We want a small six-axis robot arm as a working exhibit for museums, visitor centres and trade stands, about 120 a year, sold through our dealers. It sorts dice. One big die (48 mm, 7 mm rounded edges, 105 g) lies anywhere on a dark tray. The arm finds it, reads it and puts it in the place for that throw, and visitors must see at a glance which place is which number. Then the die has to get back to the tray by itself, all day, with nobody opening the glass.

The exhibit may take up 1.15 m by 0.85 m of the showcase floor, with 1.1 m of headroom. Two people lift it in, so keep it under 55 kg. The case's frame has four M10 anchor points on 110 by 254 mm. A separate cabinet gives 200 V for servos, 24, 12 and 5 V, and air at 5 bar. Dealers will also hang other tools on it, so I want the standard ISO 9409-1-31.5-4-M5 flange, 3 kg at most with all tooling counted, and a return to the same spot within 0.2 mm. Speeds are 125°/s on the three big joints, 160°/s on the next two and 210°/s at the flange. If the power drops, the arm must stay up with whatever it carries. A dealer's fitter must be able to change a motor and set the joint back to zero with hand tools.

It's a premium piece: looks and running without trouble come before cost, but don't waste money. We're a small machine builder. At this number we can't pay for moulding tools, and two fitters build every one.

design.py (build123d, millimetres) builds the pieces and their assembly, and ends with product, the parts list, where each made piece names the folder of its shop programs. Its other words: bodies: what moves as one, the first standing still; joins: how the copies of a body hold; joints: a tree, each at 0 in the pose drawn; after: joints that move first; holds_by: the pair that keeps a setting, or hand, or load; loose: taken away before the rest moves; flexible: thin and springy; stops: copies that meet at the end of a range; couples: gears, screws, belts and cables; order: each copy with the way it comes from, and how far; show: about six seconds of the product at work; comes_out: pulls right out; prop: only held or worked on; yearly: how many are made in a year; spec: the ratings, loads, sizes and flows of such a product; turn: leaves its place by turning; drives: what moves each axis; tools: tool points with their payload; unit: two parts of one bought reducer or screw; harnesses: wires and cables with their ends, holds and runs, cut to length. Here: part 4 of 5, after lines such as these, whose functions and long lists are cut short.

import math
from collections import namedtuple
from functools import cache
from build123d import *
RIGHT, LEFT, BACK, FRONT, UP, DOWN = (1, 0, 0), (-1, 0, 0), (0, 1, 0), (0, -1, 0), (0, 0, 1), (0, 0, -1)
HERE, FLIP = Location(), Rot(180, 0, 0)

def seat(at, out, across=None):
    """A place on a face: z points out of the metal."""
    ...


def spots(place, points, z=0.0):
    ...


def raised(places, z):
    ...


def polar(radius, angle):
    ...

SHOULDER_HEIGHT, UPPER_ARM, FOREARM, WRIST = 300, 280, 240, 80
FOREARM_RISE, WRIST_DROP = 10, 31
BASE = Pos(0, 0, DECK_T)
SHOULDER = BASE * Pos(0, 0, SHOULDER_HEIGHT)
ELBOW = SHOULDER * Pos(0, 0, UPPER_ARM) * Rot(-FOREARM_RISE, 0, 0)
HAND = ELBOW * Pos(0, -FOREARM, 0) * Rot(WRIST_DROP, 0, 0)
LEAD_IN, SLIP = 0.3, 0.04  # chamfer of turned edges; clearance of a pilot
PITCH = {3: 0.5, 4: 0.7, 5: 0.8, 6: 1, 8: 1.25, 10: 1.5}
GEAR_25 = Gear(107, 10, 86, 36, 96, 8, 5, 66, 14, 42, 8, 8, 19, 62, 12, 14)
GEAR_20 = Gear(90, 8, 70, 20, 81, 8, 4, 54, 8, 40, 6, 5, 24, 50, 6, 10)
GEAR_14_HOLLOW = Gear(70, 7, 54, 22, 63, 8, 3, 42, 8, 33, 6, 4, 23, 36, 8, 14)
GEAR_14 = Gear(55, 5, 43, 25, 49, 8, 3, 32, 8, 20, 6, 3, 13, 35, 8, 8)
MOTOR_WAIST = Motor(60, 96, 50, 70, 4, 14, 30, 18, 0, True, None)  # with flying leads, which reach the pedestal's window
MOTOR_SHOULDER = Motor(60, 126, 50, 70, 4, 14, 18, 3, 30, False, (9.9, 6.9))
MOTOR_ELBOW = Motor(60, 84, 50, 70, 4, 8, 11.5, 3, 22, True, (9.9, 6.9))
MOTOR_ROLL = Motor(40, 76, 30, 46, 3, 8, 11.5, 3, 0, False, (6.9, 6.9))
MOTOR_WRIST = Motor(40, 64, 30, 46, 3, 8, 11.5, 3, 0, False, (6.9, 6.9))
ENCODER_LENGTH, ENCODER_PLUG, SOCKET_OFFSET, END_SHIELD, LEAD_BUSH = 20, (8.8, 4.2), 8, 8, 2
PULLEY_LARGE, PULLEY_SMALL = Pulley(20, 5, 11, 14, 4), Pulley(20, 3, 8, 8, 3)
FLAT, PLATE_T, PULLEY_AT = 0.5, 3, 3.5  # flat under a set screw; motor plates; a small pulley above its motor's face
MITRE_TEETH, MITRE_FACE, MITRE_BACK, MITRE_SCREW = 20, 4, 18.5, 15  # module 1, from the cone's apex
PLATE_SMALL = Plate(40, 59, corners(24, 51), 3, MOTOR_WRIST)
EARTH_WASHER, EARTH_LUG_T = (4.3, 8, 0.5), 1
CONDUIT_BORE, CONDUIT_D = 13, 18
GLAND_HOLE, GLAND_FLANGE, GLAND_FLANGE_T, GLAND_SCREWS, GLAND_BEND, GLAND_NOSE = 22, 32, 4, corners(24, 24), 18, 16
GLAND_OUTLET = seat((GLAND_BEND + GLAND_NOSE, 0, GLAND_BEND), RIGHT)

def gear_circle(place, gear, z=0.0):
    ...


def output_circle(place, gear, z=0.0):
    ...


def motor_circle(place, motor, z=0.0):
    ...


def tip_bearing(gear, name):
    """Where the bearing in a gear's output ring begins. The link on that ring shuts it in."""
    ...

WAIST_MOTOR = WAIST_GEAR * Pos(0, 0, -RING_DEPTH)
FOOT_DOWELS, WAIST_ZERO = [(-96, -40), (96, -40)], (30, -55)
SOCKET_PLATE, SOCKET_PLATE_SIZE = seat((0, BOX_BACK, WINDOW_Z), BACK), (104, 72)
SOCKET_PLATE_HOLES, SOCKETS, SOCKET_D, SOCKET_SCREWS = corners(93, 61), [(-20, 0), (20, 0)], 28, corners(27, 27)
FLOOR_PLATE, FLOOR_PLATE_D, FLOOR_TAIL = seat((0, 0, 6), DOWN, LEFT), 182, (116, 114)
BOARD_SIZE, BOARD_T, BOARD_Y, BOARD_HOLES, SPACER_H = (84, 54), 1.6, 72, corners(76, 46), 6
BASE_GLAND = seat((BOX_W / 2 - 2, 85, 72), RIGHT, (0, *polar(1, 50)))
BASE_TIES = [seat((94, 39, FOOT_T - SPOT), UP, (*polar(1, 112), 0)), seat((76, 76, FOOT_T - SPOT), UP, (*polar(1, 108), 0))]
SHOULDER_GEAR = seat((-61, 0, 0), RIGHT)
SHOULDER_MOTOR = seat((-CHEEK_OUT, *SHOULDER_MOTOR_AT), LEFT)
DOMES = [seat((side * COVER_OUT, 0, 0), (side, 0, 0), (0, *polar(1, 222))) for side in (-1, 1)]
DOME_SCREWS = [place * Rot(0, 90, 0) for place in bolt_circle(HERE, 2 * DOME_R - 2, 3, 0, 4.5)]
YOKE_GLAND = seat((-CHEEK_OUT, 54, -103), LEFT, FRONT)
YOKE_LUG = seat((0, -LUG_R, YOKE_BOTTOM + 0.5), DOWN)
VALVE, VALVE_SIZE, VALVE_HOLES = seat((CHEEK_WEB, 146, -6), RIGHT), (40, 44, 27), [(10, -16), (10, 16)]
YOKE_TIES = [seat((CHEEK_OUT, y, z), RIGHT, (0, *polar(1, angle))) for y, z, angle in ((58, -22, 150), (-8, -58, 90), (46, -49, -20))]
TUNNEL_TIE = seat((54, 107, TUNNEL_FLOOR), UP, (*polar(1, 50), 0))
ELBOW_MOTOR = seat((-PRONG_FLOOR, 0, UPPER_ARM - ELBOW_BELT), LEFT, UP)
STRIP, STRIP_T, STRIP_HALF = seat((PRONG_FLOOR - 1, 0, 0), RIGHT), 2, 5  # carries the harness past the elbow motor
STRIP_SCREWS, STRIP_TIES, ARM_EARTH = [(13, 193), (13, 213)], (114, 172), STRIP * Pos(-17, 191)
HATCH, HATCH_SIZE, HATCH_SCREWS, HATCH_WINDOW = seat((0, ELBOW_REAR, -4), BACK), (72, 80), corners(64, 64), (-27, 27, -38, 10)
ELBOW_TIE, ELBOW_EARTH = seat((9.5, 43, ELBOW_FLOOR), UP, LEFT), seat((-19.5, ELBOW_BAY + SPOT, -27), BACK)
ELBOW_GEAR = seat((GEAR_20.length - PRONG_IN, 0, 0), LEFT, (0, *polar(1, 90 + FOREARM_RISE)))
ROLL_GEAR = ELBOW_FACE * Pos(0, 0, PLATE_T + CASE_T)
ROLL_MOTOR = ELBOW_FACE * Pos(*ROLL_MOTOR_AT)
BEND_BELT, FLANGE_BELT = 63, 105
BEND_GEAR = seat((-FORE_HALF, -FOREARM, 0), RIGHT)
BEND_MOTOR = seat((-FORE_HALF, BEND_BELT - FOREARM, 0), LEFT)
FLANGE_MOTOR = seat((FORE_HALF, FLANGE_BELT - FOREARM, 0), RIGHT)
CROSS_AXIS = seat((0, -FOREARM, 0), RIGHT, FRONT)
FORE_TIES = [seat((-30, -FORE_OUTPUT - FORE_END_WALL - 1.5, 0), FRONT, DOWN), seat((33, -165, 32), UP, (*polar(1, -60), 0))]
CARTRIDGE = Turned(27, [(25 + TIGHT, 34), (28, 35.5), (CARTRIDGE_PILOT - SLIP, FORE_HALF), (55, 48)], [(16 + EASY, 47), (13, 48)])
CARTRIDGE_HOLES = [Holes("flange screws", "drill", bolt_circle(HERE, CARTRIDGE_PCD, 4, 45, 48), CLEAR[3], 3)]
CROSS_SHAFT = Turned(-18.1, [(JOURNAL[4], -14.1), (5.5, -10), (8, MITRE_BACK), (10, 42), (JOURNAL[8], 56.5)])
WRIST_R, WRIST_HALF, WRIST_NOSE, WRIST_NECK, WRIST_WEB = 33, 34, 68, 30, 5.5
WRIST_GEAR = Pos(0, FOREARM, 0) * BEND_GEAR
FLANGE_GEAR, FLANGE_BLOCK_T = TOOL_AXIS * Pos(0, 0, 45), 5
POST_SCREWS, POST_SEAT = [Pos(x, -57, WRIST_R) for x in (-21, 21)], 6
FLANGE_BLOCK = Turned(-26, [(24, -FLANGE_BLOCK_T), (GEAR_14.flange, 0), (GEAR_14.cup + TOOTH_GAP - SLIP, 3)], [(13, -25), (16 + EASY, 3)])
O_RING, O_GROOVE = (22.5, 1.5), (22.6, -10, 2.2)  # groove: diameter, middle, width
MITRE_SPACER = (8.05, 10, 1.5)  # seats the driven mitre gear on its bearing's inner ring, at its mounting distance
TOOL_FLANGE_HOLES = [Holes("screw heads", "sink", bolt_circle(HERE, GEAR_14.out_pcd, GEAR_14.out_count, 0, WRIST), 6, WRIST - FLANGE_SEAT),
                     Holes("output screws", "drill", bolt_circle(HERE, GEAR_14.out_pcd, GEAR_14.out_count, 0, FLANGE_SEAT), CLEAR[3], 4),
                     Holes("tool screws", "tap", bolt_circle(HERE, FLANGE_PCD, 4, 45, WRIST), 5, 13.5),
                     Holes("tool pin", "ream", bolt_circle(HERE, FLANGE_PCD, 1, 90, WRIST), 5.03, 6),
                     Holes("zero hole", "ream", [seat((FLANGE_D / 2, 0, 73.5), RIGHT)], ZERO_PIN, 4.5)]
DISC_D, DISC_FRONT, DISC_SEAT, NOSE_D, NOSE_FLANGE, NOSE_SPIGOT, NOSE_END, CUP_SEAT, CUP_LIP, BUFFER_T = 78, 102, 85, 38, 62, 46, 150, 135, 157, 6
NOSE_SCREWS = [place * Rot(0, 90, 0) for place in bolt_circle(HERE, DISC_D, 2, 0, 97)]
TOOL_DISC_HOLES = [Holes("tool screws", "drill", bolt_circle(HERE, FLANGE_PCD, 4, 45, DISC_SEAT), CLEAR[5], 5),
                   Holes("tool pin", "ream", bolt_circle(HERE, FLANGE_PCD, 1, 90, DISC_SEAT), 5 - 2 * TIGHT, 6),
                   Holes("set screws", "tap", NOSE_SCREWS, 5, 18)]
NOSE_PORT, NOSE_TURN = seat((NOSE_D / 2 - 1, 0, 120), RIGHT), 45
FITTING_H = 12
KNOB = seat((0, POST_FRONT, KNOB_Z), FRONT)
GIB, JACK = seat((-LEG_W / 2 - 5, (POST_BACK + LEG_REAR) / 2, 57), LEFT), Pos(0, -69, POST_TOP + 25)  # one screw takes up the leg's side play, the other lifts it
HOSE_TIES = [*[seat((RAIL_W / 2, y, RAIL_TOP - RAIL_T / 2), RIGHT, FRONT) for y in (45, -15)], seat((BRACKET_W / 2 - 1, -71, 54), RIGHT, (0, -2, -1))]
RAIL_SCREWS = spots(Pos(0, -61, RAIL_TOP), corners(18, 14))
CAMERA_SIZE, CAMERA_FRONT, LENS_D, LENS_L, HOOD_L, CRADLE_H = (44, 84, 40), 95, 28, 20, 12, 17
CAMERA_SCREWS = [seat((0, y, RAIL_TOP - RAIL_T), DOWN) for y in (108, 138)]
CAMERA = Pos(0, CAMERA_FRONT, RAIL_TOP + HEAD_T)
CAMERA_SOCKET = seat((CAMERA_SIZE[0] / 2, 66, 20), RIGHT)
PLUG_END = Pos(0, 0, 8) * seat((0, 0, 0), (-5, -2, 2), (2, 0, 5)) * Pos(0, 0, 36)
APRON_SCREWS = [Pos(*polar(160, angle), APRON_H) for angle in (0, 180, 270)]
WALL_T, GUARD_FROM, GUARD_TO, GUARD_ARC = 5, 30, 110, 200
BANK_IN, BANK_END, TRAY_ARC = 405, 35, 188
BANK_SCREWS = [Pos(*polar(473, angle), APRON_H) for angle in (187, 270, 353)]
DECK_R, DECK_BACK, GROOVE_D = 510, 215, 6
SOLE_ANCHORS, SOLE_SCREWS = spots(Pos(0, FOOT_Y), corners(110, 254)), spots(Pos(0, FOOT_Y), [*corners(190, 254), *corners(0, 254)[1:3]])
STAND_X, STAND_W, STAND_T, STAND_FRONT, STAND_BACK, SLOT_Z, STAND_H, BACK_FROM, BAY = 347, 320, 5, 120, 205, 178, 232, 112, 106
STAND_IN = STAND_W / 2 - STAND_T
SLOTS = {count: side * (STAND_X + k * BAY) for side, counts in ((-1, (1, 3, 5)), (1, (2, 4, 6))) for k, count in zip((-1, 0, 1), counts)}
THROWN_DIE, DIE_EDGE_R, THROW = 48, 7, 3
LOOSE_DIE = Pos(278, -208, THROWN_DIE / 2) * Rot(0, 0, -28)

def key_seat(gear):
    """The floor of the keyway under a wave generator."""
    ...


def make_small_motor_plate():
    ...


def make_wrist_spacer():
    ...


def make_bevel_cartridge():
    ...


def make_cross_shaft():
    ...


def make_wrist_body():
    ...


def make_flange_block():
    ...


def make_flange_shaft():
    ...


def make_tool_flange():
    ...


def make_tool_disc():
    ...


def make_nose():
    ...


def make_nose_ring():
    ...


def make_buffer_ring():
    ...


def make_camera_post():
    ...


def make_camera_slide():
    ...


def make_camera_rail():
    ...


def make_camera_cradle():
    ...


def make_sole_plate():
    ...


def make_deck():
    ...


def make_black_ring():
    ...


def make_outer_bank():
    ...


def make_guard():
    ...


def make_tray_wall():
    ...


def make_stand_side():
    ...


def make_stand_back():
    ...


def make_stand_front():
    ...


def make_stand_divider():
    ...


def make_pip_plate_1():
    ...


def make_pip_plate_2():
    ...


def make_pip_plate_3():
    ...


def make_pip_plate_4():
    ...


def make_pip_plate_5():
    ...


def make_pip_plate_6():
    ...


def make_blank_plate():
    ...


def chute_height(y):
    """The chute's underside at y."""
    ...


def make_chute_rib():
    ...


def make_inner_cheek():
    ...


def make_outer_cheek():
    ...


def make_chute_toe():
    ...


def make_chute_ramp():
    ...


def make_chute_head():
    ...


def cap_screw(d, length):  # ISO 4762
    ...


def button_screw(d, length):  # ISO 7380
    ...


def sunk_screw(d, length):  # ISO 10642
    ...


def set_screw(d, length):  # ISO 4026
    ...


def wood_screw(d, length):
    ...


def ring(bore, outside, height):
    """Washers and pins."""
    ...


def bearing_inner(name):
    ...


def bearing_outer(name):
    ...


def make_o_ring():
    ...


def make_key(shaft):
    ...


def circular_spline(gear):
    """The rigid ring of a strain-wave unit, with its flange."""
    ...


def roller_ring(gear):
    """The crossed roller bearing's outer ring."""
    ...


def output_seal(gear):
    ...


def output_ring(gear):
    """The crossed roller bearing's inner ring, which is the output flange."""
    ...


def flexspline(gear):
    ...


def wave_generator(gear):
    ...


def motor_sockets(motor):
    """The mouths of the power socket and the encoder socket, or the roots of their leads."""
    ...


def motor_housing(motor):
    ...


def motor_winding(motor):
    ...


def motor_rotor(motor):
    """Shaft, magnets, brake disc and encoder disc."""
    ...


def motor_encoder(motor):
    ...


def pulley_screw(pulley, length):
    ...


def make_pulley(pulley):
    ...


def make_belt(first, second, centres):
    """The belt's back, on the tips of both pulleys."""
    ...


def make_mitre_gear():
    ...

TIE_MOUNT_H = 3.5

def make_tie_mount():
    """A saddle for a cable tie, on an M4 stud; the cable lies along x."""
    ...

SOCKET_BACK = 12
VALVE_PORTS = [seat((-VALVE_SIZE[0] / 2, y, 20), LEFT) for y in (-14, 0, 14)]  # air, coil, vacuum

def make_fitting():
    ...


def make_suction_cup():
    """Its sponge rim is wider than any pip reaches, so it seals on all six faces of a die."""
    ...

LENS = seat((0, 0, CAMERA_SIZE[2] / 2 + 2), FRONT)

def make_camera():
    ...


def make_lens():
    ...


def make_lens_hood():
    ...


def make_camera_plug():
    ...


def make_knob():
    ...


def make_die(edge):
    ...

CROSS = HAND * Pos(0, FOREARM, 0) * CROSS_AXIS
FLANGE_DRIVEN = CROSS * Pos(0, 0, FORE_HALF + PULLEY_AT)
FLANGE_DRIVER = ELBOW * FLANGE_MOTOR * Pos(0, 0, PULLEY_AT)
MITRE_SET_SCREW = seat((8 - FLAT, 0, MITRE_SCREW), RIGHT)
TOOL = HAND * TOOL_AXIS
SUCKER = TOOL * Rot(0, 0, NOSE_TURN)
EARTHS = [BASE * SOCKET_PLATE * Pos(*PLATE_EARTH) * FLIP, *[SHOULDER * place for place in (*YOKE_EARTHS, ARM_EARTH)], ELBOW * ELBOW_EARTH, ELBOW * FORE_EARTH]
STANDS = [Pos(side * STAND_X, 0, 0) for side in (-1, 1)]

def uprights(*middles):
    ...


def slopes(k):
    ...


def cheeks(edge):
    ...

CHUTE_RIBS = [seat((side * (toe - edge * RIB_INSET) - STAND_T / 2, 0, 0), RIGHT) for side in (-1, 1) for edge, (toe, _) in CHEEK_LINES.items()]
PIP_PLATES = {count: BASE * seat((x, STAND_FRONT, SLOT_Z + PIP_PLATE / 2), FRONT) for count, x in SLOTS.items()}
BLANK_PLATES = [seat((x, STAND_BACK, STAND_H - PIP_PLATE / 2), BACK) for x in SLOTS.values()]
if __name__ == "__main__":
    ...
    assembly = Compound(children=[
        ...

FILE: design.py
        ELBOW * BEND_GEAR * wave_generator(GEAR_14),  # Bend gear wave generator-1
        *[ELBOW * place * cap_screw(3, 12) for place in gear_circle(BEND_GEAR * FLIP, GEAR_14, 3)],  # Bend gear screw
        # flange drive
        ELBOW * FLANGE_MOTOR * motor_housing(MOTOR_WRIST),  # Wrist motor housing-2
        ELBOW * FLANGE_MOTOR * motor_winding(MOTOR_WRIST),  # Wrist motor winding-2
        ELBOW * FLANGE_MOTOR * motor_encoder(MOTOR_WRIST),  # Wrist motor encoder-2
        ELBOW * FLANGE_MOTOR * motor_rotor(MOTOR_WRIST),  # Wrist motor rotor-2
        ELBOW * FLANGE_MOTOR * make_small_motor_plate(),  # Small motor plate-2
        *[ELBOW * place * sunk_screw(3, 8) for place in motor_circle(FLANGE_MOTOR, MOTOR_WRIST, PLATE_T)],  # Small motor screw
        *[ELBOW * place * cap_screw(3, 8) for place in spots(FLANGE_MOTOR, PLATE_SMALL.slots, PLATE_T)],  # Small plate screw
        FLANGE_DRIVER * make_pulley(PULLEY_SMALL),  # Small pulley-4
        FLANGE_DRIVER * pulley_screw(PULLEY_SMALL, 4) * set_screw(3, 4),  # Small pulley screw-4
        FLANGE_DRIVEN * make_pulley(PULLEY_SMALL),  # Small pulley-5
        FLANGE_DRIVEN * pulley_screw(PULLEY_SMALL, 4) * set_screw(3, 4),  # Small pulley screw-5
        FLANGE_DRIVER * Rot(0, 0, 180) * make_belt(PULLEY_SMALL, PULLEY_SMALL, FLANGE_BELT),  # Flange belt-1
        ELBOW * CROSS_AXIS * make_bevel_cartridge(),  # Bevel cartridge-1
        *[ELBOW * CROSS_AXIS * place * cap_screw(3, 8) for place in CARTRIDGE_HOLES[0].places],  # Cartridge screw
        CROSS * Pos(0, 0, CARTRIDGE.start) * bearing_inner("6805"),  # Bearing 6805 inner ring-1
        CROSS * Pos(0, 0, CARTRIDGE.start) * bearing_outer("6805"),  # Bearing 6805 outer ring-1
        CROSS * make_cross_shaft(),  # Cross shaft-1
        CROSS * Pos(0, 0, CROSS_SHAFT.outside[3][1]) * bearing_inner("688"),  # Bearing 688 inner ring-2
        CROSS * Pos(0, 0, CROSS_SHAFT.outside[3][1]) * bearing_outer("688"),  # Bearing 688 outer ring-2
        CROSS * Pos(0, 0, CROSS_SHAFT.start) * bearing_inner("684"),  # Bearing 684 inner ring-1
        CROSS * Pos(0, 0, CROSS_SHAFT.start) * bearing_outer("684"),  # Bearing 684 outer ring-1
        CROSS * make_mitre_gear(),  # Mitre gear-1
        CROSS * MITRE_SET_SCREW * set_screw(3, 4),  # Mitre screw-1
        TOOL * Pos(0, 0, MITRE_BACK) * ring(*MITRE_SPACER),  # Mitre spacer-1
        TOOL * make_mitre_gear(),  # Mitre gear-2
        TOOL * MITRE_SET_SCREW * set_screw(3, 4),  # Mitre screw-2
        HAND * FLANGE_GEAR * make_flange_block(),  # Flange block-1
        HAND * FLANGE_GEAR * Pos(0, 0, O_GROOVE[1]) * make_o_ring(),  # O-ring-1
        HAND * FLANGE_GEAR * make_flange_shaft(),  # Flange shaft-1
        HAND * FLANGE_GEAR * key_seat(GEAR_14) * make_key(8),  # Key 2-2
        HAND * FLANGE_GEAR * make_wrist_spacer(),  # Wrist spacer-2
        HAND * FLANGE_GEAR * Pos(0, 0, FLANGE_BLOCK.inside[0][1]) * bearing_inner("688"),  # Bearing 688 inner ring-3
        HAND * FLANGE_GEAR * Pos(0, 0, FLANGE_BLOCK.inside[0][1]) * bearing_outer("688"),  # Bearing 688 outer ring-3
        HAND * FLANGE_GEAR * Pos(0, 0, tip_bearing(GEAR_14, "686")) * bearing_inner("686"),  # Bearing 686 inner ring-2
        HAND * FLANGE_GEAR * Pos(0, 0, tip_bearing(GEAR_14, "686")) * bearing_outer("686"),  # Bearing 686 outer ring-2
        HAND * FLANGE_GEAR * circular_spline(GEAR_14),  # Flange gear circular spline-1
        HAND * FLANGE_GEAR * roller_ring(GEAR_14),  # Flange gear roller ring-1
        HAND * FLANGE_GEAR * output_seal(GEAR_14),  # Flange gear seal-1
        HAND * FLANGE_GEAR * output_ring(GEAR_14),  # Flange gear output ring-1
        HAND * FLANGE_GEAR * flexspline(GEAR_14),  # Flange gear flexspline-1
        HAND * FLANGE_GEAR * wave_generator(GEAR_14),  # Flange gear wave generator-1
        *[HAND * place * cap_screw(3, 16) for place in gear_circle(FLANGE_GEAR, GEAR_14, GEAR_14.flange_t)],  # Flange gear screw
        # wrist and tool
        HAND * make_wrist_body(),  # Wrist body-1
        *[HAND * place * cap_screw(3, 12) for place in output_circle(WRIST_GEAR, GEAR_14, WRIST_WEB)],  # Bend bolt
        TOOL * make_tool_flange(),  # Tool flange-1
        *[TOOL * place * cap_screw(3, 10) for place in TOOL_FLANGE_HOLES[1].places],  # Tool flange screw
        TOOL * TOOL_FLANGE_HOLES[3].places[0] * Pos(0, 0, -5) * ring(0, 5, 10),  # Tool pin-1
        TOOL * make_tool_disc(),  # Tool disc-1
        *[TOOL * place * cap_screw(5, 12) for place in TOOL_DISC_HOLES[0].places],  # Tool screw
        SUCKER * make_nose(),  # Nose-1
        *[TOOL * place * set_screw(5, 12) for place in raised(NOSE_SCREWS, 12 - (DISC_D - NOSE_SPIGOT + SLIP) / 2)],  # Nose screw
        TOOL * Pos(0, 0, DISC_FRONT) * make_buffer_ring(),  # Buffer ring-1
        TOOL * make_nose_ring(),  # Nose ring-1
        TOOL * Pos(0, 0, CUP_SEAT) * make_suction_cup(),  # Suction cup-1
        SUCKER * NOSE_PORT * make_fitting(),  # Hose fitting-1
        # camera
        HAND * make_camera_post(),  # Camera post-1
        *[HAND * place * cap_screw(4, 12) for place in raised(POST_SCREWS, POST_SEAT)],  # Post screw
        HAND * make_camera_slide(),  # Camera slide-1
        HAND * make_camera_rail(),  # Camera rail-1
        HAND * make_camera_cradle(),  # Camera cradle-1
        HAND * KNOB * make_knob(),  # Knob-1
        HAND * GIB * set_screw(4, 5),  # Side screw-1
        HAND * JACK * cap_screw(4, 25),  # Jack screw-1
        *[HAND * place * make_tie_mount() for place in HOSE_TIES],  # Tie mount
        *[HAND * place * cap_screw(3, 10) for place in raised(RAIL_SCREWS, 3)],  # Rail screw
        *[HAND * place * button_screw(4, 20) for place in CAMERA_SCREWS],  # Camera screw
        HAND * CAMERA * make_camera(),  # Camera-1
        HAND * CAMERA * LENS * make_lens(),  # Lens-1
        HAND * CAMERA * LENS * Pos(0, 0, LENS_L) * make_lens_hood(),  # Lens hood-1
        HAND * CAMERA * CAMERA_SOCKET * make_camera_plug(),  # Camera plug-1
        # tray, stands and die
        HERE * make_deck(),  # Deck-1
        BASE * make_sole_plate(),  # Sole plate-1
        *[BASE * place * wood_screw(5, 20) for place in SOLE_SCREWS],  # Sole screw
        *[BASE * place * ring(0, 6, 16) for place in spots(HERE, FOOT_DOWELS, -9)],  # Foot dowel
        BASE * make_black_ring(),  # Black ring-1
        BASE * make_outer_bank(),  # Outer bank-1
        *[BASE * place * wood_screw(5, 70) for place in APRON_SCREWS + BANK_SCREWS],  # Ring screw
        BASE * Pos(0, 0, GUARD_FROM) * Rot(0, 0, 270 - GUARD_ARC / 2) * make_guard(),  # Guard-1
        BASE * Pos(0, 0, GUARD_FROM) * Rot(0, 0, 270 - TRAY_ARC / 2) * make_tray_wall(),  # Tray wall-1
        *[BASE * place * make_stand_side() for place in uprights(-STAND_IN - STAND_T / 2, STAND_IN + STAND_T / 2)],  # Stand side
        *[BASE * place * make_stand_front() for place in [stand * seat((0, STAND_FRONT + STAND_T, 0), FRONT) for stand in STANDS]],  # Stand front
        *[BASE * place * make_stand_back() for place in [stand * seat((0, STAND_BACK, 0), FRONT) for stand in STANDS]],  # Stand back
        *[BASE * place * make_stand_divider() for place in uprights(-BAY / 2, BAY / 2)],  # Stand divider
        *[BASE * place * make_chute_rib() for place in CHUTE_RIBS],  # Chute rib
        *[BASE * place * make_chute_toe() for place in slopes(0)],  # Chute toe
        *[BASE * place * make_chute_ramp() for place in slopes(1)],  # Chute ramp
        *[BASE * place * make_chute_head() for place in slopes(2)],  # Chute head
        *[BASE * place * make_inner_cheek() for place in cheeks(-1)],  # Inner cheek
        *[BASE * place * make_outer_cheek() for place in cheeks(1)],  # Outer cheek
        PIP_PLATES[1] * make_pip_plate_1(),  # Pip plate 1-1
        PIP_PLATES[2] * make_pip_plate_2(),  # Pip plate 2-1
        PIP_PLATES[3] * make_pip_plate_3(),  # Pip plate 3-1
        PIP_PLATES[4] * make_pip_plate_4(),  # Pip plate 4-1
        PIP_PLATES[5] * make_pip_plate_5(),  # Pip plate 5-1
        PIP_PLATES[6] * make_pip_plate_6(),  # Pip plate 6-1
        *[BASE * place * make_blank_plate() for place in BLANK_PLATES],  # Blank plate
        BASE * LOOSE_DIE * make_die(THROWN_DIE),  # Thrown die-1
    ])


# ================================================================ product
CAST, ALUMINIUM, SHEET, STEEL = "aluminium A356", "aluminium 6061-T6", "steel DC01", "bearing steel 100Cr6"
BEIGE, CREAM, TAUPE, BROWN, ZINC, RUBBER = "#cdb792 paint", "#d8c898 paint", "#8f866a paint", "#6f6252 paint", "zinc steel", "black rubber"


def each(name, count, first=1):
    return [f"{name}-{k}" for k in range(first, first + count)]


def point(place, x=0.0, y=0.0, z=0.0):
    return [round(v, 4) for v in (place * Pos(x, y, z)).position]


def way(place, x=0.0, y=0.0, z=1.0):
    return [round(v, 6) for v in ((place * Pos(x, y, z)).position - place.position).normalized()]


def tapped(places, d, depth, pitch=None):
    return [{"male": False, "d": d, "pitch": pitch or PITCH[d], "from": point(place), "to": point(place, z=-depth)} for place in places]


def stud(d, length, pitch=None):
    return [{"male": True, "d": d, "pitch": pitch or PITCH[d], "from": [0, 0, 0], "to": [0, 0, -length]}]


def bought(name, material, finish, grams, threads=None):
    return {"bought": name, "material": material, "finish": finish, "grams": grams, **({"threads": threads} if threads else {})}


def bumper(name, size, grams):
    return bought(f"{name} {size.d}x{size.height} on an M{size.stud} stud", "TPU", RUBBER, grams, stud(size.stud, size.reach))


GEAR_PARTS = ("circular spline", "roller ring", "seal", "output ring", "flexspline", "wave generator")


def gear_unit(name, title, gear, masses, finish="steel"):
    return {f"{name} {part}": bought(f"strain wave reducer unit with crossed roller bearing, {title}", "rubber NBR" if part == "seal" else "alloy steel 42CrMo4",
                                     RUBBER if part == "seal" else finish, grams,
                                     tapped(output_circle(HERE, gear), gear.out_screw, gear.out_t) if part == "output ring" else None) for part, grams in zip(GEAR_PARTS, masses)}


def motor_parts(motor):
    return {"housing": (3, "black paint"), "winding": (4, "copper"), "rotor": (2, "steel"), "encoder": (1, "dark grey plastic"), **({"brake": (4, "black paint")} if motor.brake else {})}


def motor_unit(name, title, motor, grams):
    parts = motor_parts(motor)
    return {f"{name} {part}": bought(f"AC servo motor 200 V {title}", {"winding": "copper", "rotor": "steel C45", "brake": "steel C45"}.get(part, ALUMINIUM), finish,
                                     round(grams * share / sum(s for s, _ in parts.values())),
                                     tapped(motor_circle(HERE, motor), motor.screw, END_SHIELD) if part == "housing" else
                                     tapped([Pos(0, 0, motor.reach)], 4, 10) if part == "rotor" and motor is MOTOR_WAIST else None) for part, (share, finish) in parts.items()}


def gear_copies(name, k=1):
    return [f"{name} {part}-{k}" for part in GEAR_PARTS]


def motor_copies(name, motor, k=1):
    return [f"{name} {part}-{k}" for part in motor_parts(motor)]


def bearing(name, k=1):
    return [f"Bearing {name} inner ring-{k}", f"Bearing {name} outer ring-{k}"]


def pressed(name, k, race, mate):
    return [f"Bearing {name} {race} ring-{k}", mate, "press"]


def hinge(name, on, moves, place, limits=None):
    return {"name": name, "type": "hinge", "on": on, "moves": moves, "at": point(place), "axis": way(place), **({"range": limits} if limits else {})}


def put(copies, place=None, travel=30):
    """A step of the order: the copies come in down the z axis of place, or up it if travel is negative."""
    step = {"put": [copies] if isinstance(copies, str) else copies}
    return {**step, "from": way(place, z=travel), "travel": abs(travel)} if place else step


def group(name, steps, place, travel):
    return [{"group": name, "steps": steps}, put("@" + name, place, travel)]


def fit_pulley(size, k, place, travel=20):
    return [put(f"{size} pulley-{k}", place, travel), put(f"{size} pulley screw-{k}", place * Rot(0, 90, 0), 12)]


def fit_shaft(copy, name, k, place, travel):
    """A shaft gets its bearing on the bench, pressed by the inner ring, and slides into its seat with it."""
    return group(copy.lower(), [put(copy), put(bearing(name, k), place, -30)], place, travel)


def fit_earth(k):
    return [put(f"{name}-{k}", EARTHS[k - 1], 20) for name in ("Earth lock washer", "Earth screw")]


def fit_motor(name, motor, k, place, plate, screws, size, pulley):
    """A motor gets its plate and pulley on the bench, and goes in tail first."""
    return group(f"{name.lower()} {k}", [put(motor_copies(name, motor, k)), put(plate, place), put(screws, place), *fit_pulley(size, pulley, place)], place, motor.length + 30)


# Supply rails, all from the controller's cabinet, which fuses them; its stop buttons and the showcase's door switch drop the motor and brake rails:
#   200 V three-phase from six amplifiers, by the power socket: motors 1 and 2 1.6 A (5 A peak), motor 3 0.9 A (2.8 A), motor 4 0.7 A (2.1 A), motors 5 and 6 0.6 A
#   24 V from two brake outputs, by the power socket: the brakes of motors 2 and 3, 0.35 A each
#   5 V, 0.45 A, by the encoder socket and the board: six serial encoders, a screened pair each; the board earths the screens, and its 3.6 V cell keeps the counts
#   12 V, 0.2 A for the camera, 24 V, 0.05 A from an output for the valve, and air at 5 bar, by the grey service cable
#   earth from one pole of the power socket to its stud on the socket plate, and from another up the arm in AWG18, spliced to each link's screw and each motor
AXIS_NUMBERS = range(1, 7)
Servo = namedtuple("Servo", "copy place motor plug wire amps")
SERVOS = {1: Servo("Waist motor encoder-1", BASE * WAIST_MOTOR * Rot(0, 0, 90), MOTOR_WAIST, "Micro-Fit 2x2", "AWG22", 1.6),
          2: Servo("Shoulder motor encoder-1", SHOULDER * SHOULDER_MOTOR, MOTOR_SHOULDER, "Micro-Fit 2x3", "AWG22", 1.6),
          3: Servo("Elbow motor encoder-1", SHOULDER * ELBOW_MOTOR, MOTOR_ELBOW, "Micro-Fit 2x3", "AWG24", 0.9),
          4: Servo("Roll motor encoder-1", ELBOW * ROLL_MOTOR, MOTOR_ROLL, "Micro-Fit 2x2", "AWG26", 0.7),
          5: Servo("Wrist motor encoder-1", ELBOW * BEND_MOTOR, MOTOR_WRIST, "Micro-Fit 2x2", "AWG26", 0.6),
          6: Servo("Wrist motor encoder-2", ELBOW * FLANGE_MOTOR, MOTOR_WRIST, "Micro-Fit 2x2", "AWG26", 0.6)}
Core = namedtuple("Core", "unit net size colour amps")


def motor_cores(*axes):
    return [core for axis in axes for core in (
        *[Core(axis, f"{phase}{axis}", SERVOS[axis].wire, colour, SERVOS[axis].amps) for phase, colour in zip("UVW", ("red", "white", "black"))],
        *[Core(axis, f"BRAKE{axis}{side}", "AWG26", "yellow", 0.35) for side in ("", "_0V") if SERVOS[axis].motor.brake])]


def pair_cores(unit, first, second, screen):
    return [Core(unit, net, "pair", colour, 0.01) for net, colour in ((first, "blue"), (second, "white"), (screen, "grey"))]


def encoder_cores(*axes):
    return [core for axis in axes for core in (
        Core(axis, "+5V", "AWG28", "red", 0.07), Core(axis, "GND", "AWG28", "black", 0.07), Core(axis, "VBAT", "AWG28", "orange", 0.001),
        *pair_cores(axis, f"SD{axis}P", f"SD{axis}N", "SCREEN"))]


def encoder_nets(*axes):
    return [core.net for core in encoder_cores(*axes)]


LINK_NETS = ["+5V", "GND", *[f"SD{axis}{line}" for axis in AXIS_NUMBERS for line in "PN"]]
CAMERA_CORES = [Core("camera", "+12V", "AWG28", "red", 0.2), Core("camera", "CAMERA_0V", "AWG28", "black", 0.2), *pair_cores("camera", "VIDEO", "VIDEO_0V", "VIDEO_SCREEN")]
# From pin 1 onward; where there is an earth, it takes the next pin.
PINS = {"power": motor_cores(*AXIS_NUMBERS), "board": encoder_cores(*AXIS_NUMBERS[1:]),
        **{f"m{axis}": motor_cores(axis) for axis in AXIS_NUMBERS}, **{f"e{axis}": encoder_cores(axis) for axis in AXIS_NUMBERS},
        "lead": motor_cores(1), "m34": motor_cores(3, 4), "m56": motor_cores(5, 6), "e34": encoder_cores(3, 4), "e56": encoder_cores(5, 6), "video": CAMERA_CORES, "tool video": CAMERA_CORES}
# Plug pairs at the pedestal's window, under the right shoulder cover and in the forearm. No two housings under that cover have the same kind and pole count.
# Each housing passes the holes on its way, so the harnesses are finished and tested on the bench.
PARTINGS = {**{name: ("yoke", by, SHOULDER * seat((88, y, -84), UP, BACK)) for name, by, y in (
                ("m34", "Micro-Fit 2x4", 106), ("m56", "Micro-Fit 2x5", 123), ("e34", "DF11 2x6", 141), ("e56", "DF11 2x7", 159))},
            "m1": ("base", SERVOS[1].plug, BASE * seat((-36, 97, 62), UP)),
            "video": ("yoke", "JST GH 5", SHOULDER * seat((76, 104, -12), UP, BACK)),
            **{name: ("forearm", by, ELBOW * seat((-28, y, 19), (2, 0, 1), BACK)) for name, by, y in (("tool video", "JST GH 5", -115), ("tool air", "fitting", -123))}}
SHOULDER_PLUGS = ("m34", "m56", "e34", "e56")


def single_wires(*links):
    return [[core.net, f"{a}.{k + 1}", f"{b}.{PINS[b].index(core) + 1}", f"{core.size} PTFE flex 600 V {core.colour}", core.amps]
            for a, b in links for k, core in enumerate(PINS[a]) if core in PINS[b] and core.size != "pair"]


def screened_pairs(*links):
    return [{"kind": "grey 2x0.08 PTFE screened twisted pair robot cable", "d": 1.9, "from": a, "to": b, "cores": cores} for a, b in links for unit in (*AXIS_NUMBERS, "camera")
            if (cores := [[core.net, str(k + 1), str(PINS[b].index(core) + 1), core.colour, core.amps]
                          for k, core in enumerate(PINS[a]) if core in PINS[b] and core.size == "pair" and core.unit == unit])]


def earth_wires(splice, trunk, *axes):
    return [["PE", splice + ".1", f"{end}.{len(PINS.get(end, ())) + 1}", size + " PTFE flex green-yellow"]
            for end, size in (*[(end, "AWG18") for end in trunk], *[(f"m{axis}", SERVOS[axis].wire) for axis in axes])]


def camera_cable(start, end):
    return {"kind": "grey 4x0.08 screened robot cable", "d": 3, "from": start, "to": end,
            "cores": [[core.net, str(k + 1), str(k + 1), core.colour, core.amps] for k, core in enumerate(CAMERA_CORES)]}


def facing(mouth):
    return {"at": point(mouth), "out": way(mouth), "row": way(mouth, 1, 0, 0)}


def plug(on, by, mouth, **more):
    return {"on": on, "by": by, **facing(mouth), **more}


def servo_ends(*axes, **more):
    return {f"{kind}{axis}": plug(SERVOS[axis].copy, by, SERVOS[axis].place * mouth, keyed="numbered sleeve, and too short to reach another motor", **more)
            for axis in axes for kind, by, mouth in zip("me", (SERVOS[axis].plug, "JST GH 6"), motor_sockets(SERVOS[axis].motor))}


def flying_lead(k, pitch):
    return plug(SERVOS[1].copy, "lead", SERVOS[1].place * motor_sockets(MOTOR_WAIST)[k] * Pos(0, 0, LEAD_BUSH), pitch=pitch)


def parted(other, side, *names):
    """This harness's halves of plug pairs: side is FLIP toward the base, HERE toward the tool."""
    return {name: {"body": body, "by": by, **facing(place * side), "mates": f"{other}.{name}"} for name, (body, by, place) in PARTINGS.items() if name in names}


def solder_cups(on, at, count):
    back = BASE * SOCKET_PLATE * Pos(*at, PLATE_T - SOCKET_BACK) * FLIP
    return plug(on, "solder", back, pins={str(k + 1): point(back, 3.6 * (k % 5 - 2), 3.6 * (k // 5 - 2)) for k in range(count)})


def earth_lug(k, out):
    return {"on": f"Earth screw-{k}", "by": "ring M4", "at": point(EARTHS[k - 1], z=EARTH_WASHER[2]), "out": list(out), "row": way(EARTHS[k - 1])}


def tied(copy, place, bundle, height=TIE_MOUNT_H):
    return {"tie": copy, "at": point(place, z=height + bundle / 2), "along": way(place, 1, 0, 0)}


def loose(place, at, along, **more):
    """A breakout or a splice."""
    return {"at": point(place, *at), "along": way(place, *along), **more}


def led(place, *points):
    return [point(place, *p) for p in points]


def coiled(place, radius, angles, rise):
    """A coil that rises along the z axis of place."""
    return [point(place, *polar(radius, angle), rise * k / (len(angles) - 1)) for k, angle in enumerate(angles)]


def braided(*via):
    return {"via": list(via), "cover": "braid"}


WAIST_LINKS = [*[("power", end) for end in ("m1", "m2", "m34", "m56")], *[("board", end) for end in ("e2", "e34", "e56")]]
ARM_LINKS = [*[(end, end[0] + axis) for end in SHOULDER_PLUGS for axis in end[1:]], ("video", "tool video")]
VALVE_ENDS = {name: plug("Vacuum valve-1", by, SHOULDER * VALVE * port) for name, by, port in zip(("air", "coil", "vacuum"), ("fitting", "JST PH 2", "fitting"), VALVE_PORTS)}
HARNESSES = [
    {"name": "Encoder link", "after": "@waist drive",
     "ends": {"socket": solder_cups("Encoder socket-1", SOCKETS[1], len(LINK_NETS)), "board": {"board": "Encoder board-1", "ref": "J1"}},
     "runs": [{"via": ["socket", 140, *led(BASE, (30, 82, 60), (38, 52, 62), (38, 44, 46), (24, 66, 42)), "board"], "cover": "twisted"}],
     "wires": [[net, f"socket.{k + 1}", f"board.{k + 1}", "AWG26 flex " + (("red", "black")[k] if k < 2 else ("blue", "white")[k % 2]), 0.45 if k < 2 else 0.01]
               for k, net in enumerate(LINK_NETS)]},

    {"name": "Waist encoder", "after": "@waist drive",
     "ends": {"e1": flying_lead(1, 1), "board": {"board": "Encoder board-1", "ref": "J2"}},
     "runs": [{"via": ["e1", 110, *led(BASE, (12, 44, 50), (26, 48, 66), (28, 60, 50)), "board"], "cover": "twisted"}],
     "wires": [[core.net, f"board.{k + 1}", f"e1.{k + 1}", "AWG28 flex " + core.colour, core.amps] for k, core in enumerate(encoder_cores(1)[:-1])]},
    {"name": "Waist motor", "after": "@waist drive",
     "ends": {"lead": flying_lead(0, 1.3), **parted("Waist", FLIP, "m1")},
     "runs": [{"via": ["lead", 125, *led(BASE, (-14, 50, 42), (-34, 62, 40), (-38, 82, 26)), "m1"], "cover": "sleeve"}],  # the pair is drawn out of the window to be mated
     "wires": [*single_wires(("lead", "m1")), ["PE", "lead.4", "m1.4", SERVOS[1].wire + " PTFE flex green-yellow"]]},
    {"name": "Waist", "after": "Large plate screw-1",
     "ends": {"power": solder_cups("Power socket-1", SOCKETS[0], len(PINS["power"]) + 2), "board": {"board": "Encoder board-1", "ref": "J3"},
              **parted("Waist motor", HERE, "m1"), **servo_ends(2), **parted("Arm", FLIP, *SHOULDER_PLUGS),
              "plate earth": earth_lug(1, RIGHT), "yoke earth": earth_lug(3, DOWN),
              "base splice": loose(BASE, (-20, 56, 86), LEFT, by="splice"), "yoke splice": loose(SHOULDER, (72, 158, -90), UP, by="splice", body="yoke")},
     "holds": {**{name: {"by": copy, "at": point(place * GLAND_OUTLET, z=-GLAND_NOSE / 2), "along": way(place * GLAND_OUTLET), "after": copy}
                  for name, copy, place in (("base gland", "Gland-1", BASE * BASE_GLAND), ("yoke gland", "Gland-2", SHOULDER * YOKE_GLAND))},
               "hub": loose(BASE, (24, 80, 76), RIGHT), "tunnel": tied("Tie mount-6", SHOULDER * TUNNEL_TIE, 9)},
     "runs": [["power", 120, *led(BASE, (-28, 76, 60), (-22, 52, 66), (-4, 56, 72), (6, 76, 76)), "hub"],  # long enough to lay the socket plate aside
              ["power", 70, *led(BASE, (-12, 88, 52), (20, 92, 42)), "plate earth"],
              ["board", 80, *led(BASE, (-12, 68, 54), (2, 78, 74)), "hub"], ["hub", 54, "base splice", 66, *led(BASE, (-38, 70, 90), (-36, 92, 88)), "m1"],
              {"via": ["hub", 66, "base gland"], "cover": "shrink"},
              {"via": ["base gland", 840, *led(BASE, (62, 150, 135), (15, 215, 135), (-55, 240, 90), (-115, 190, 30), (-136, 90, 12), (-124, -10, 45), (-108, -52, 125), (-99, -15, 188)),
                       "yoke gland"], "cover": f"conduit {CONDUIT_BORE}"},
              {"via": ["yoke gland", 184, *led(SHOULDER, (-70, 54, -103), (20, 76, -108)), "tunnel"], "cover": "shrink"}, ["tunnel", 60, "m2"], ["tunnel", 60, "e2"],
              *[["tunnel", length, end] for end, length in zip(SHOULDER_PLUGS, (45, 50, 60, 75))], ["tunnel", 70, "yoke splice", 34, "yoke earth"]],
     "wires": [*single_wires(*WAIST_LINKS), ["PE", f"power.{len(PINS['power']) + 2}", "plate earth.1", "AWG18 PTFE flex green-yellow"],
               *earth_wires("base splice", ("power",), 1), *earth_wires("yoke splice", ("base splice", "yoke earth"), 2)],
     "cables": screened_pairs(*WAIST_LINKS)},
    {"name": "Arm", "after": "Knob-1",
     "ends": {**parted("Waist", HERE, *SHOULDER_PLUGS), **parted("Service", HERE, "video"), "vacuum": VALVE_ENDS["vacuum"],
              **servo_ends(3, 4, 5, 6), **parted("Tool", FLIP, "tool video", "tool air"),
              "yoke earth": earth_lug(2, FRONT), "arm earth": earth_lug(4, DOWN), "elbow earth": earth_lug(5, way(ELBOW)), "forearm earth": earth_lug(6, way(ELBOW, 0, -1, 0)),
              "arm splice": loose(SHOULDER, (48, -20, 150), UP, by="splice", body="upper arm"), "elbow splice": loose(ELBOW, (-7, 58, -2), LEFT, by="splice", body="elbow"),
              "forearm splice": loose(ELBOW, (-51, -146, 6), UP, by="splice", body="forearm")},
     "holds": {"cheek": tied("Tie mount-3", SHOULDER * YOKE_TIES[0], 9),
               **{name: {**tied("Harness strip-1", SHOULDER * STRIP * Pos(0, z) * Rot(0, 0, 90), 9, STRIP_T), "after": "Strip screw-1"}
                  for name, z in zip(("root", "prong"), STRIP_TIES)},
               "elbow": tied("Tie mount-7", ELBOW * ELBOW_TIE, 8), "forearm": tied("Tie mount-8", ELBOW * FORE_TIES[0], 7.5)},
     "runs": [*[[end, length, "cheek"] for end, length in zip((*SHOULDER_PLUGS, "video", "vacuum", "yoke earth"), (80, 95, 110, 130, 68, 85, 65))],
              braided("cheek", 310, *led(SHOULDER, (102, 25, -6), (85, 0, 0), (40, 0, -6), (12, -16, 20), (18, -8, 62), (40, 0, 90)), "root"),
              braided("root", 59, "prong"),
              *[["root", 92, *led(SHOULDER, (49, y, 160), (44, y, 180)), end] for end, y in (("m3", 14), ("e3", -12))], ["root", 44, "arm splice", 32, "arm earth"],
              # Across the elbow and the roll the wires lie loose and greased, so that each twists by itself: in an arch round the housing, then in a coil in the forearm.
              ["prong", 360, *led(SHOULDER, (51, 0, 230), (51, 0, 260), (44, 0, 279)),
               *led(ELBOW, (30, -5, 0), (10, -25, 10), (10, -15, 36), (24, 30, 39), (26, 56, 15), (26, 55, -30)), "elbow"],
              *[["elbow", length, *led(ELBOW, (-8, 48, -36), (-2, 58, -20), (9, 52, -26)), end] for end, length in (("m4", 80), ("e4", 98))],
              ["elbow", 70, *led(ELBOW, (-6, 50, -38), (2, 57, -22), (8, 58, -10)), "elbow splice", 23, *led(ELBOW, (-17, 56, -4)), "elbow earth"],
              ["elbow", 530, *led(ELBOW, (-7, 54, -30), (-7, 56, 15), (-7, 30, 38), (-5, -5, 25), (0, -45, 0), (0, -94, 0), (-6, -108, 0)),
               *coiled(ELBOW * seat((0, -110, 0), FRONT), 28, range(-150, 151, 60), -7), "forearm"],
              *[["forearm", length, *led(ELBOW, (-38, -110, -16), (-48, -124, -12)), end] for end, length in (("m6", 64), ("e6", 66))],
              ["forearm", 72, *led(ELBOW, (-40, -114, -17), (-50, -135, -16)), "forearm splice"], ["forearm splice", 29, "forearm earth"],
              *[["forearm", 74, *led(ELBOW, (-41, -109, -13), (-54, -114, 0)), end] for end in ("tool video", "tool air")],
              *[["forearm", 165, *led(ELBOW, (-34, -118, -24), (-28, -148, -24), (5, -157, -24), (36, -166, -14)), end] for end in ("m5", "e5")]],
     "wires": [*single_wires(*ARM_LINKS), *earth_wires("arm splice", ("yoke earth", "arm earth"), 3), *earth_wires("elbow splice", ("arm splice", "elbow earth"), 4),
               *earth_wires("forearm splice", ("elbow splice", "forearm earth"), 5, 6)],
     "cables": [*screened_pairs(*ARM_LINKS), {"kind": "black PU hose 3x2", "d": 3, "from": "vacuum", "to": "tool air"}]},
    {"name": "Service", "after": "Knob-1",
     "ends": {"service": {"by": "open", "at": point(BASE, 62, DECK_BACK, 4.5), "out": list(FRONT)}, "air": VALVE_ENDS["air"], "coil": VALVE_ENDS["coil"], **parted("Arm", FLIP, "video")},
     "holds": {"foot": tied("Tie mount-1", BASE * BASE_TIES[0], 8), "heel": tied("Tie mount-2", BASE * BASE_TIES[1], 8),
               "chin": tied("Tie mount-4", SHOULDER * YOKE_TIES[1], 8), "jaw": tied("Tie mount-5", SHOULDER * YOKE_TIES[2], 7)},
     "runs": [{"via": ["service", 147, "heel", 42, "foot", 505, *led(BASE, (100, -40, 28), (50, -105, 28), (-32, -108, 45), (-32, -102, 95), (42, -80, 162), (84, -35, 205)), "chin"],
               "cover": "grey spiral"},
              ["chin", 68, *led(SHOULDER, (90, 4, -36), (90, 24, -40)), "jaw"], ["jaw", 98, "air"], ["jaw", 102, "coil"], ["jaw", 82, "video"]],
     "wires": [["VALVE", "service.6", "coil.1", "AWG26 flex brown", 0.05], ["VALVE_0V", "service.7", "coil.2", "AWG26 flex blue", 0.05]],
     "cables": [camera_cable("service", "video"), {"kind": "grey PU hose 4x2.5", "d": 4, "from": "service", "to": "air"}]},
    {"name": "Tool", "after": "Knob-1",
     "ends": {**parted("Arm", HERE, "tool video", "tool air"), "cup": plug("Hose fitting-1", "fitting", SUCKER * NOSE_PORT * Pos(0, 0, FITTING_H)),
              "camera": plug("Camera-1", "push-pull 5", HAND * CAMERA * CAMERA_SOCKET * PLUG_END, drawn="Camera plug-1")},
     "holds": {"outlet": tied("Tie mount-9", ELBOW * FORE_TIES[1], 7), "fork": loose(HAND * CAMERA * CAMERA_SOCKET * PLUG_END, (0, 0, 20), UP),
               **{name: tied(f"Tie mount-{k + 10}", HAND * HOSE_TIES[k], 3) for k, name in enumerate(("rail rear", "rail front", "post"))}},
     "runs": [*[[end, 122, *led(ELBOW, (12, -114, 23), (27, -114, 36), (29, -130, 50)), "outlet"] for end in ("tool video", "tool air")],
              {"via": ["outlet", 275, *led(ELBOW, (52, -195, 38), (90, -202, 48), (104, -197, 85), (78, -190, 118)), "fork"], "cover": "white spiral"},
              ["fork", 20, "camera"], ["fork", 80, "rail rear", 60, "rail front", 70, "post"],
              ["post", 220, *led(HAND, (33, -90, 52), (34, -112, 78), (38, -132, 70), (34, -126, 40)), "cup"]],  # a wide loop, for a half turn of the flange each way
     "cables": [camera_cable("tool video", "camera"), {"kind": "black PU hose 3x2", "d": 3, "from": "tool air", "to": "cup"}]}]

J2, J3, J4, J5, J6 = SHOULDER * SHOULDER_GEAR, ELBOW * ELBOW_GEAR, ELBOW * ROLL_GEAR, ELBOW * BEND_GEAR, HAND * FLANGE_GEAR
SIDEWAYS, KEYWAY = seat((0, 0, 0), RIGHT), Rot(0, 90, 0)
ELBOW_ANGLE = 90 - FOREARM_RISE
DIE_AT, DIE_SLOT = Vector(LOOSE_DIE.position.X, LOOSE_DIE.position.Y), Vector(SLOTS[THROW], (STAND_FRONT + STAND_BACK) / 2)
ROUND_CENTRE = Edge.make_three_point_arc(DIE_AT, (-315, -80), DIE_SLOT).arc_center
CARRY, LIFT = -(DIE_AT - ROUND_CENTRE).get_angle(DIE_SLOT - ROUND_CENTRE), STAND_H + 10


def die_at(carried):
    return ROUND_CENTRE + (DIE_AT - ROUND_CENTRE).rotate(Axis.Z, carried)


def over_die(lift, carried=0):
    """The angles that hold the suction cup upright on the die, when this is lifted so far and carried so many degrees."""
    at = die_at(carried)
    out, up = at.length, THROWN_DIE + lift + CUP_LIP - SHOULDER_HEIGHT
    span, waist = math.hypot(out, up), math.degrees(math.atan2(at.X, -at.Y))
    rise = math.atan2(up, out) + math.acos((UPPER_ARM ** 2 + span ** 2 - FOREARM ** 2) / (2 * UPPER_ARM * span))
    lean, fall = 90 - math.degrees(rise), FOREARM_RISE - math.degrees(math.atan2(up - UPPER_ARM * math.sin(rise), out - UPPER_ARM * math.cos(rise)))
    angles = {"waist": waist, "shoulder": lean, "elbow": fall - lean, "bend": 90 + FOREARM_RISE - WRIST_DROP - fall, "flange": waist - carried}
    return {name: round(angle, 2) for name, angle in angles.items()}


def carrying(lift, carried, seconds):
    return {"move": {**over_die(lift, carried), "die.slide": round(lift, 2), "die.turn": round(carried, 2)}, "seconds": seconds, "steady": True}


def sliding(carried, seconds):
    lift = max(chute_height(die_at(carried).Y + THROWN_DIE / math.sqrt(2)) + STAND_T, 0) + 2
    return {"move": {"die.slide": round(lift, 2), "die.turn": round(carried, 2)}, "seconds": seconds, "steady": True}


ORDER = [
    put("Deck-1"), *group("sole", [put("Sole plate-1"), put(each("Foot dowel", 2), HERE)], HERE, 30), put(each("Sole screw", 6), HERE),
    *group("pedestal", [
        put("Pedestal-1"),
        *group("floor", [put("Floor plate-1"), put(each("Board spacer", 4), HERE), put("Encoder board-1", HERE), put(each("Board screw", 4), HERE)], HERE, -40),
        put(each("Floor plate screw", 4), FLOOR_PLATE), put(each("Tie mount", 2), HERE)], HERE, 30),
    put(each("Foot washer", 4), HERE), put(each("Foot bolt", 4), HERE, 55),
    *group("waist drive", [
        put("Motor ring-1"), put("Shaft seal-1", HERE), put(motor_copies("Waist motor", MOTOR_WAIST), HERE, -40), put(each("Waist motor screw", 4), HERE),
        put(gear_copies("Gear 25"), HERE), put("Wave generator cap-1", HERE), put("Cap screw-1", HERE, 40)], HERE, 130),
    put(each("Waist gear screw", 8), HERE, 60),
    *group("waist stop", [put("Waist stop-1"), put("Waist buffer-1", SIDEWAYS, -30), put("Waist buffer-2", SIDEWAYS)], HERE, 40), put(each("Waist stop screw", 2), HERE, 45),
    *group("yoke", [put("Yoke-1"), put("Lug washer-1", YOKE_LUG), put("Stop lug-1", YOKE_LUG), put(each("Stop pad", 2), HERE, 130), put(each("Tie mount", 3, 3), SIDEWAYS),
                    {"put": ["Tie mount-6"], "path": [[0, 0, 10], [40, 0, 0]]}, *fit_earth(2), *fit_earth(3), put("Vacuum valve-1", SIDEWAYS), put(each("Valve screw", 2), SIDEWAYS, 40)], HERE, 30),
    put(each("Output bolt", 8), HERE, 40), put("Bolt cap-1", HERE),
    *group("upper arm", [put("Upper arm-1"), put("Shoulder buffer-1", SIDEWAYS), *fit_earth(4)], HERE, 150),
    put("Stop pin-1", SIDEWAYS, 35),
    *group("shoulder gear", [
        put("Shoulder block-1"), *fit_shaft("Shoulder shaft-1", "6902", 1, J2, 50), put("Shaft seal-2", J2, 50), put("Key 5-1", J2 * KEYWAY, 10),
        put(gear_copies("Gear 25", 2), J2, 45), put(each("Shoulder gear screw", 8), J2, 50), put("Shoulder spacer-1", J2), put(bearing("6800"), J2),
        *fit_pulley("Shoulder", 1, J2, -20)], J2, -70),
    put(each("Shoulder block screw", 6), J2, -30), put(each("Output bolt", 8, 9), J2, 130),
    put(bearing("6810"), J2, 40), put("Shoulder trunnion-1", J2, 40), put(each("Shoulder trunnion screw", 6), J2), put("Shoulder bush-1", J2, 45),
    *fit_motor("Shoulder motor", MOTOR_SHOULDER, 1, SHOULDER_MOTOR, "Large motor plate-1", each("Large motor screw", 4), "Large", 1),
    {"put": ["Shoulder belt-1"], "in_place": "wound"}, put(each("Large plate screw", 4), SHOULDER_MOTOR),
    # The waist harness is threaded outward through the bare holes, plug by plug, and the glands are closed on it afterwards.
    put("Gland-1", BASE_GLAND), put(each("Gland screw", 4), BASE_GLAND), put("Gland-2", YOKE_GLAND), put(each("Gland screw", 4, 5), YOKE_GLAND),
    *group("elbow", [
        put("Elbow housing-1"), *fit_shaft("Elbow sleeve-1", "6800", 2, J3, 30), put(gear_copies("Gear 20"), J3), put(each("Elbow gear screw", 8), J3),
        put(bearing("6707"), SIDEWAYS), put(each("Case dowel", 2), J4), {"put": ["Tie mount-7"], "path": [[8 * v for v in way(ELBOW)], [110 * v for v in way(J4)]]}, *fit_earth(5)], HERE, 120),
    *group("elbow input", [
        put("Elbow shaft-1"), put(bearing("698"), J3), put("Elbow block-1", J3), put("Key 3-1", J3 * KEYWAY, 10), *fit_pulley("Elbow", 1, J3)], J3, 55),
    put(each("Elbow bolt", 6), J3), put("Elbow trunnion-1", SIDEWAYS), put(each("Elbow trunnion screw", 4), SIDEWAYS),
    put("Elbow guide-1", SIDEWAYS), put(each("Guide screw", 2), SIDEWAYS),
    *fit_motor("Elbow motor", MOTOR_ELBOW, 1, ELBOW_MOTOR, "Large motor plate-2", each("Large motor screw", 4, 5), "Small", 1),
    {"put": ["Elbow belt-1"], "in_place": "wound"}, put(each("Large plate screw", 4, 5), ELBOW_MOTOR),
    *group("roll drive", [
        put(motor_copies("Roll motor", MOTOR_ROLL)), put("Roll motor plate-1", J4), put(each("Small motor screw", 4), J4),
        put("Roll pinion-1", J4), put("Pinion screw-1", J4 * KEYWAY, 12)], J4, 90),
    *group("roll gear", [
        put("Roll case-1"), put(bearing("6704"), J4), put("Roll seal-1", J4), *group("roll unit", [put(gear_copies("Roll gear")), put(bearing("6703"), J4)], J4, 30),
        put(each("Roll gear screw", 8), J4), put("Roll wheel-1", J4, -20), put("Circlip-1", J4, -20), put("Roll stop-1", J4), put(each("Roll stop screw", 2), J4),
        put(each("Stop roller", 2), SIDEWAYS, -20), put(each("Stop roller", 2, 3), SIDEWAYS, 20)], J4, 30),
    put(each("Roll case screw", 4), J4, 50),
    *group("forearm", [
        put("Forearm-1"), put(["Roll shaft-1", "Stop peg-1"], J4, -20), put(["Grommet-1", "Tie mount-9", "Stop peg-2"], ELBOW),
        {"put": ["Tie mount-8"], "path": [[8 * v for v in way(J4)], [-30, 0, 0]]}, *fit_earth(6)], J4, 55),
    put(each("Roll bolt", 6), J4, 200),
    put("Wrist body-1", J6, 80),
    *group("bend gear", [
        put("Bend block-1"), *fit_shaft("Bend shaft-1", "688", 1, J5, 30), put("Key 2-1", J5 * KEYWAY, 10), put(gear_copies("Bend gear"), J5, 35),
        put("Wrist spacer-1", J5), put(bearing("686"), J5), *fit_pulley("Small", 3, J5, -20)], J5, -40),
    put(each("Bend gear screw", 8), J5, -30), put(each("Bend bolt", 6), J5, 80),
    *group("bevel cartridge", [
        put("Bevel cartridge-1"), put(bearing("6805"), CROSS, -20), *fit_shaft("Cross shaft-1", "688", 2, CROSS * FLIP, 40), put("Mitre gear-1", CROSS, -45),
        put("Mitre screw-1", CROSS * KEYWAY, 12), put(bearing("684"), CROSS, -20), *fit_pulley("Small", 5, CROSS)], CROSS, 75),
    put(each("Cartridge screw", 4), CROSS),
    *group("flange unit", [
        put("Flange block-1"), put("O-ring-1", J6, -25), *fit_shaft("Flange shaft-1", "688", 3, J6, 50), put("Key 2-2", J6 * KEYWAY, 10),
        put("Mitre spacer-1", J6, -20), put("Mitre gear-2", J6, -20), put("Mitre screw-2", J6 * KEYWAY, 12),
        put(gear_copies("Flange gear"), J6, 35), put("Wrist spacer-2", J6), put(bearing("686", 2), J6)], J6, 70),
    put(each("Flange gear screw", 8), J6, 45),
    put("Tool flange-1", J6), put(each("Tool flange screw", 6), J6),
    *fit_motor("Wrist motor", MOTOR_WRIST, 1, ELBOW * BEND_MOTOR, "Small motor plate-1", each("Small motor screw", 4, 5), "Small", 2),
    {"put": ["Bend belt-1"], "in_place": "wound"}, put(each("Small plate screw", 4), BEND_MOTOR),
    *fit_motor("Wrist motor", MOTOR_WRIST, 2, ELBOW * FLANGE_MOTOR, "Small motor plate-2", each("Small motor screw", 4, 9), "Small", 4),
    {"put": ["Flange belt-1"], "in_place": "wound"}, put(each("Small plate screw", 4, 5), FLANGE_MOTOR),
    *group("tool disc", [put("Tool disc-1"), put("Tool pin-1", J6, -20)], J6, 30), put(each("Tool screw", 4), J6, 40),
    *group("nose", [put("Nose-1"), put("Suction cup-1", J6), put("Nose ring-1", J6), put("Hose fitting-1", SUCKER * NOSE_PORT)], J6, 30),
    put("Nose screw-1", SIDEWAYS), put("Nose screw-2", SIDEWAYS, -30), put("Buffer ring-1", J6, 60),
    put("Camera post-1", HAND), put(each("Post screw", 2), HAND), put("Tie mount-12", SIDEWAYS),
    *group("camera", [
        put("Camera rail-1"), put(["Camera slide-1", "Camera cradle-1"], HAND, 40), put(each("Rail screw", 4), HAND), put("Camera-1", HAND), put(each("Camera screw", 2), HAND, -30),
        put("Lens-1", J6), put("Lens hood-1", J6), put(["Camera plug-1", *each("Tie mount", 2, 10)], SIDEWAYS)], HAND, 30),
    put("Jack screw-1", HAND), put("Side screw-1", SIDEWAYS, -20), put("Knob-1", J6), put("Harness strip-1", SIDEWAYS), put(each("Strip screw", 2), SIDEWAYS),
    *group("socket plate", [put("Socket plate-1"), *fit_earth(1), put("Earth nut-1", SOCKET_PLATE),
                            put(["Power socket-1", "Encoder socket-1"], SOCKET_PLATE), put(each("Socket screw", 8), SOCKET_PLATE)], SOCKET_PLATE, 30),
    put(each("Socket plate screw", 4), SOCKET_PLATE), put("Elbow hatch-1", ELBOW * HATCH), put(each("Hatch screw", 4), ELBOW * HATCH),
    *[step for k, side, cover in ((0, -1, "Left cover-1"), (1, 1, "Right cover-1")) for step in (
        put([f"Arm cover-{k + 1}", f"Forearm cover-{k + 1}"], SIDEWAYS, side * 30), put(cover, SIDEWAYS, side * 50),
        put([*each("Arm cover screw", 6, 6 * k + 1), *each("Forearm cover screw", 4, 4 * k + 1), *each("Cover screw", 3, 3 * k + 1)], SIDEWAYS, side * 40),
        put(f"Dome-{k + 1}", DOMES[k]), *[put(screw, DOMES[k] * place, 15) for screw, place in zip(each("Dome screw", 3, 3 * k + 1), DOME_SCREWS)])],
    *[step for k in (1, 2) for step in group(f"stand {k}", [
        put(f"Stand back-{k}"), put([*each("Chute rib", 2, 2 * k - 1), *each("Stand divider", 2, 2 * k - 1)], SOCKET_PLATE, -20),
        *[put(f"{name}-{k}", SOCKET_PLATE, -90) for name in ("Chute head", "Chute ramp", "Chute toe", "Stand front")],
        put(f"Stand side-{2 * k - 1}", SIDEWAYS, -20), put(f"Stand side-{2 * k}", SIDEWAYS),
        put([f"Pip plate {count}-1" for count in range(k, 7, 2)], SOCKET_PLATE, -20), put(each("Blank plate", 3, 3 * k - 2), SOCKET_PLATE)], HERE, 30)],
    put([*each("Inner cheek", 2), *each("Outer cheek", 2)], HERE, 240),
    *group("ring", [put("Black ring-1"), put("Guard-1", HERE)], SOCKET_PLATE, -200),
    *group("bank", [put("Outer bank-1"), put("Tray wall-1", HERE)], SOCKET_PLATE, -300),
    put(each("Ring screw", 6), HERE, 250), put("Thrown die-1", HERE, 60)]

product = {
    "name": "Six-axis dice-sorting exhibition arm",
    "yearly": 120,
    "pieces": {
        **gear_unit("Gear 25", "size 25, 100:1", GEAR_25, (683, 178, 1, 340, 42, 253), "#6b4a22 paint"),
        **gear_unit("Gear 20", "size 20 flat, 80:1", GEAR_20, (317, 61, 1, 113, 19, 81)),
        **gear_unit("Roll gear", "size 14 hollow shaft, 80:1", GEAR_14_HOLLOW, (211, 33, 1, 60, 10, 79), "blackened steel"),
        **gear_unit("Bend gear", "size 14, 80:1", GEAR_14, (92, 23, 1, 42, 13, 51)),
        **gear_unit("Flange gear", "size 14, 50:1", GEAR_14, (92, 23, 1, 42, 13, 51)),
        **motor_unit("Waist motor", "200 W 0.64 N m with absolute encoder and flying leads", MOTOR_WAIST, 1100),
        **motor_unit("Shoulder motor", "200 W 0.64 N m with absolute encoder and 24 V power-off brake of at least 0.4 N m", MOTOR_SHOULDER, 1500),
        **motor_unit("Elbow motor", "100 W 0.32 N m, flat, with absolute encoder and 24 V power-off brake of at least 0.25 N m", MOTOR_ELBOW, 900),
        **motor_unit("Roll motor", "80 W 0.25 N m for 3,400 rpm with absolute encoder", MOTOR_ROLL, 450),
        **motor_unit("Wrist motor", "50 W 0.16 N m with absolute encoder", MOTOR_WRIST, 340),
        "Pedestal": {"folder": "pedestal", "material": CAST, "finish": TAUPE},
        "Foot washer": {"bought": "ISO7089 M10"},
        "Foot bolt": {"bought": "ISO4762 M10x30"},
        "Floor plate": {"folder": "floor_plate", "material": SHEET, "finish": ZINC},
        "Floor plate screw": {"bought": "ISO7380 M4x8"},
        "Board spacer": bought("hexagon spacer M3x6, male and female", "brass C360", "brass", 1.2, stud(3, 4) + tapped([Pos(0, 0, SPACER_H)], 3, 5)),
        "Encoder board": {"folder": "encoder_board", "material": "FR4", "finish": "green plastic"},
        "Board screw": {"bought": "ISO4762 M3x6"},
        "Socket plate": {"folder": "socket_plate", "material": SHEET, "finish": ZINC},
        "Socket plate screw": {"bought": "ISO7380 M4x10"},
        "Power socket": bought("keyed round receptacle, 24 poles, 250 V 5 A", ALUMINIUM, "aluminium", 45),
        "Encoder socket": bought("keyed round receptacle, 14 poles, signal", ALUMINIUM, "aluminium", 40),
        "Socket screw": {"bought": "ISO7380 M3x6"},
        "Earth lock washer": bought("serrated lock washer DIN 6798 A 4.3", "spring steel", ZINC, 0.1),
        "Earth screw": {"bought": "ISO7380 M4x8"},
        "Earth nut": {"bought": "ISO4032 M4"},
        "Gland": bought("split 90 degree flange gland for conduit 13, with cable clamp", "PA6", "black plastic", 14),
        "Gland screw": {"bought": "ISO4762 M3x10"},
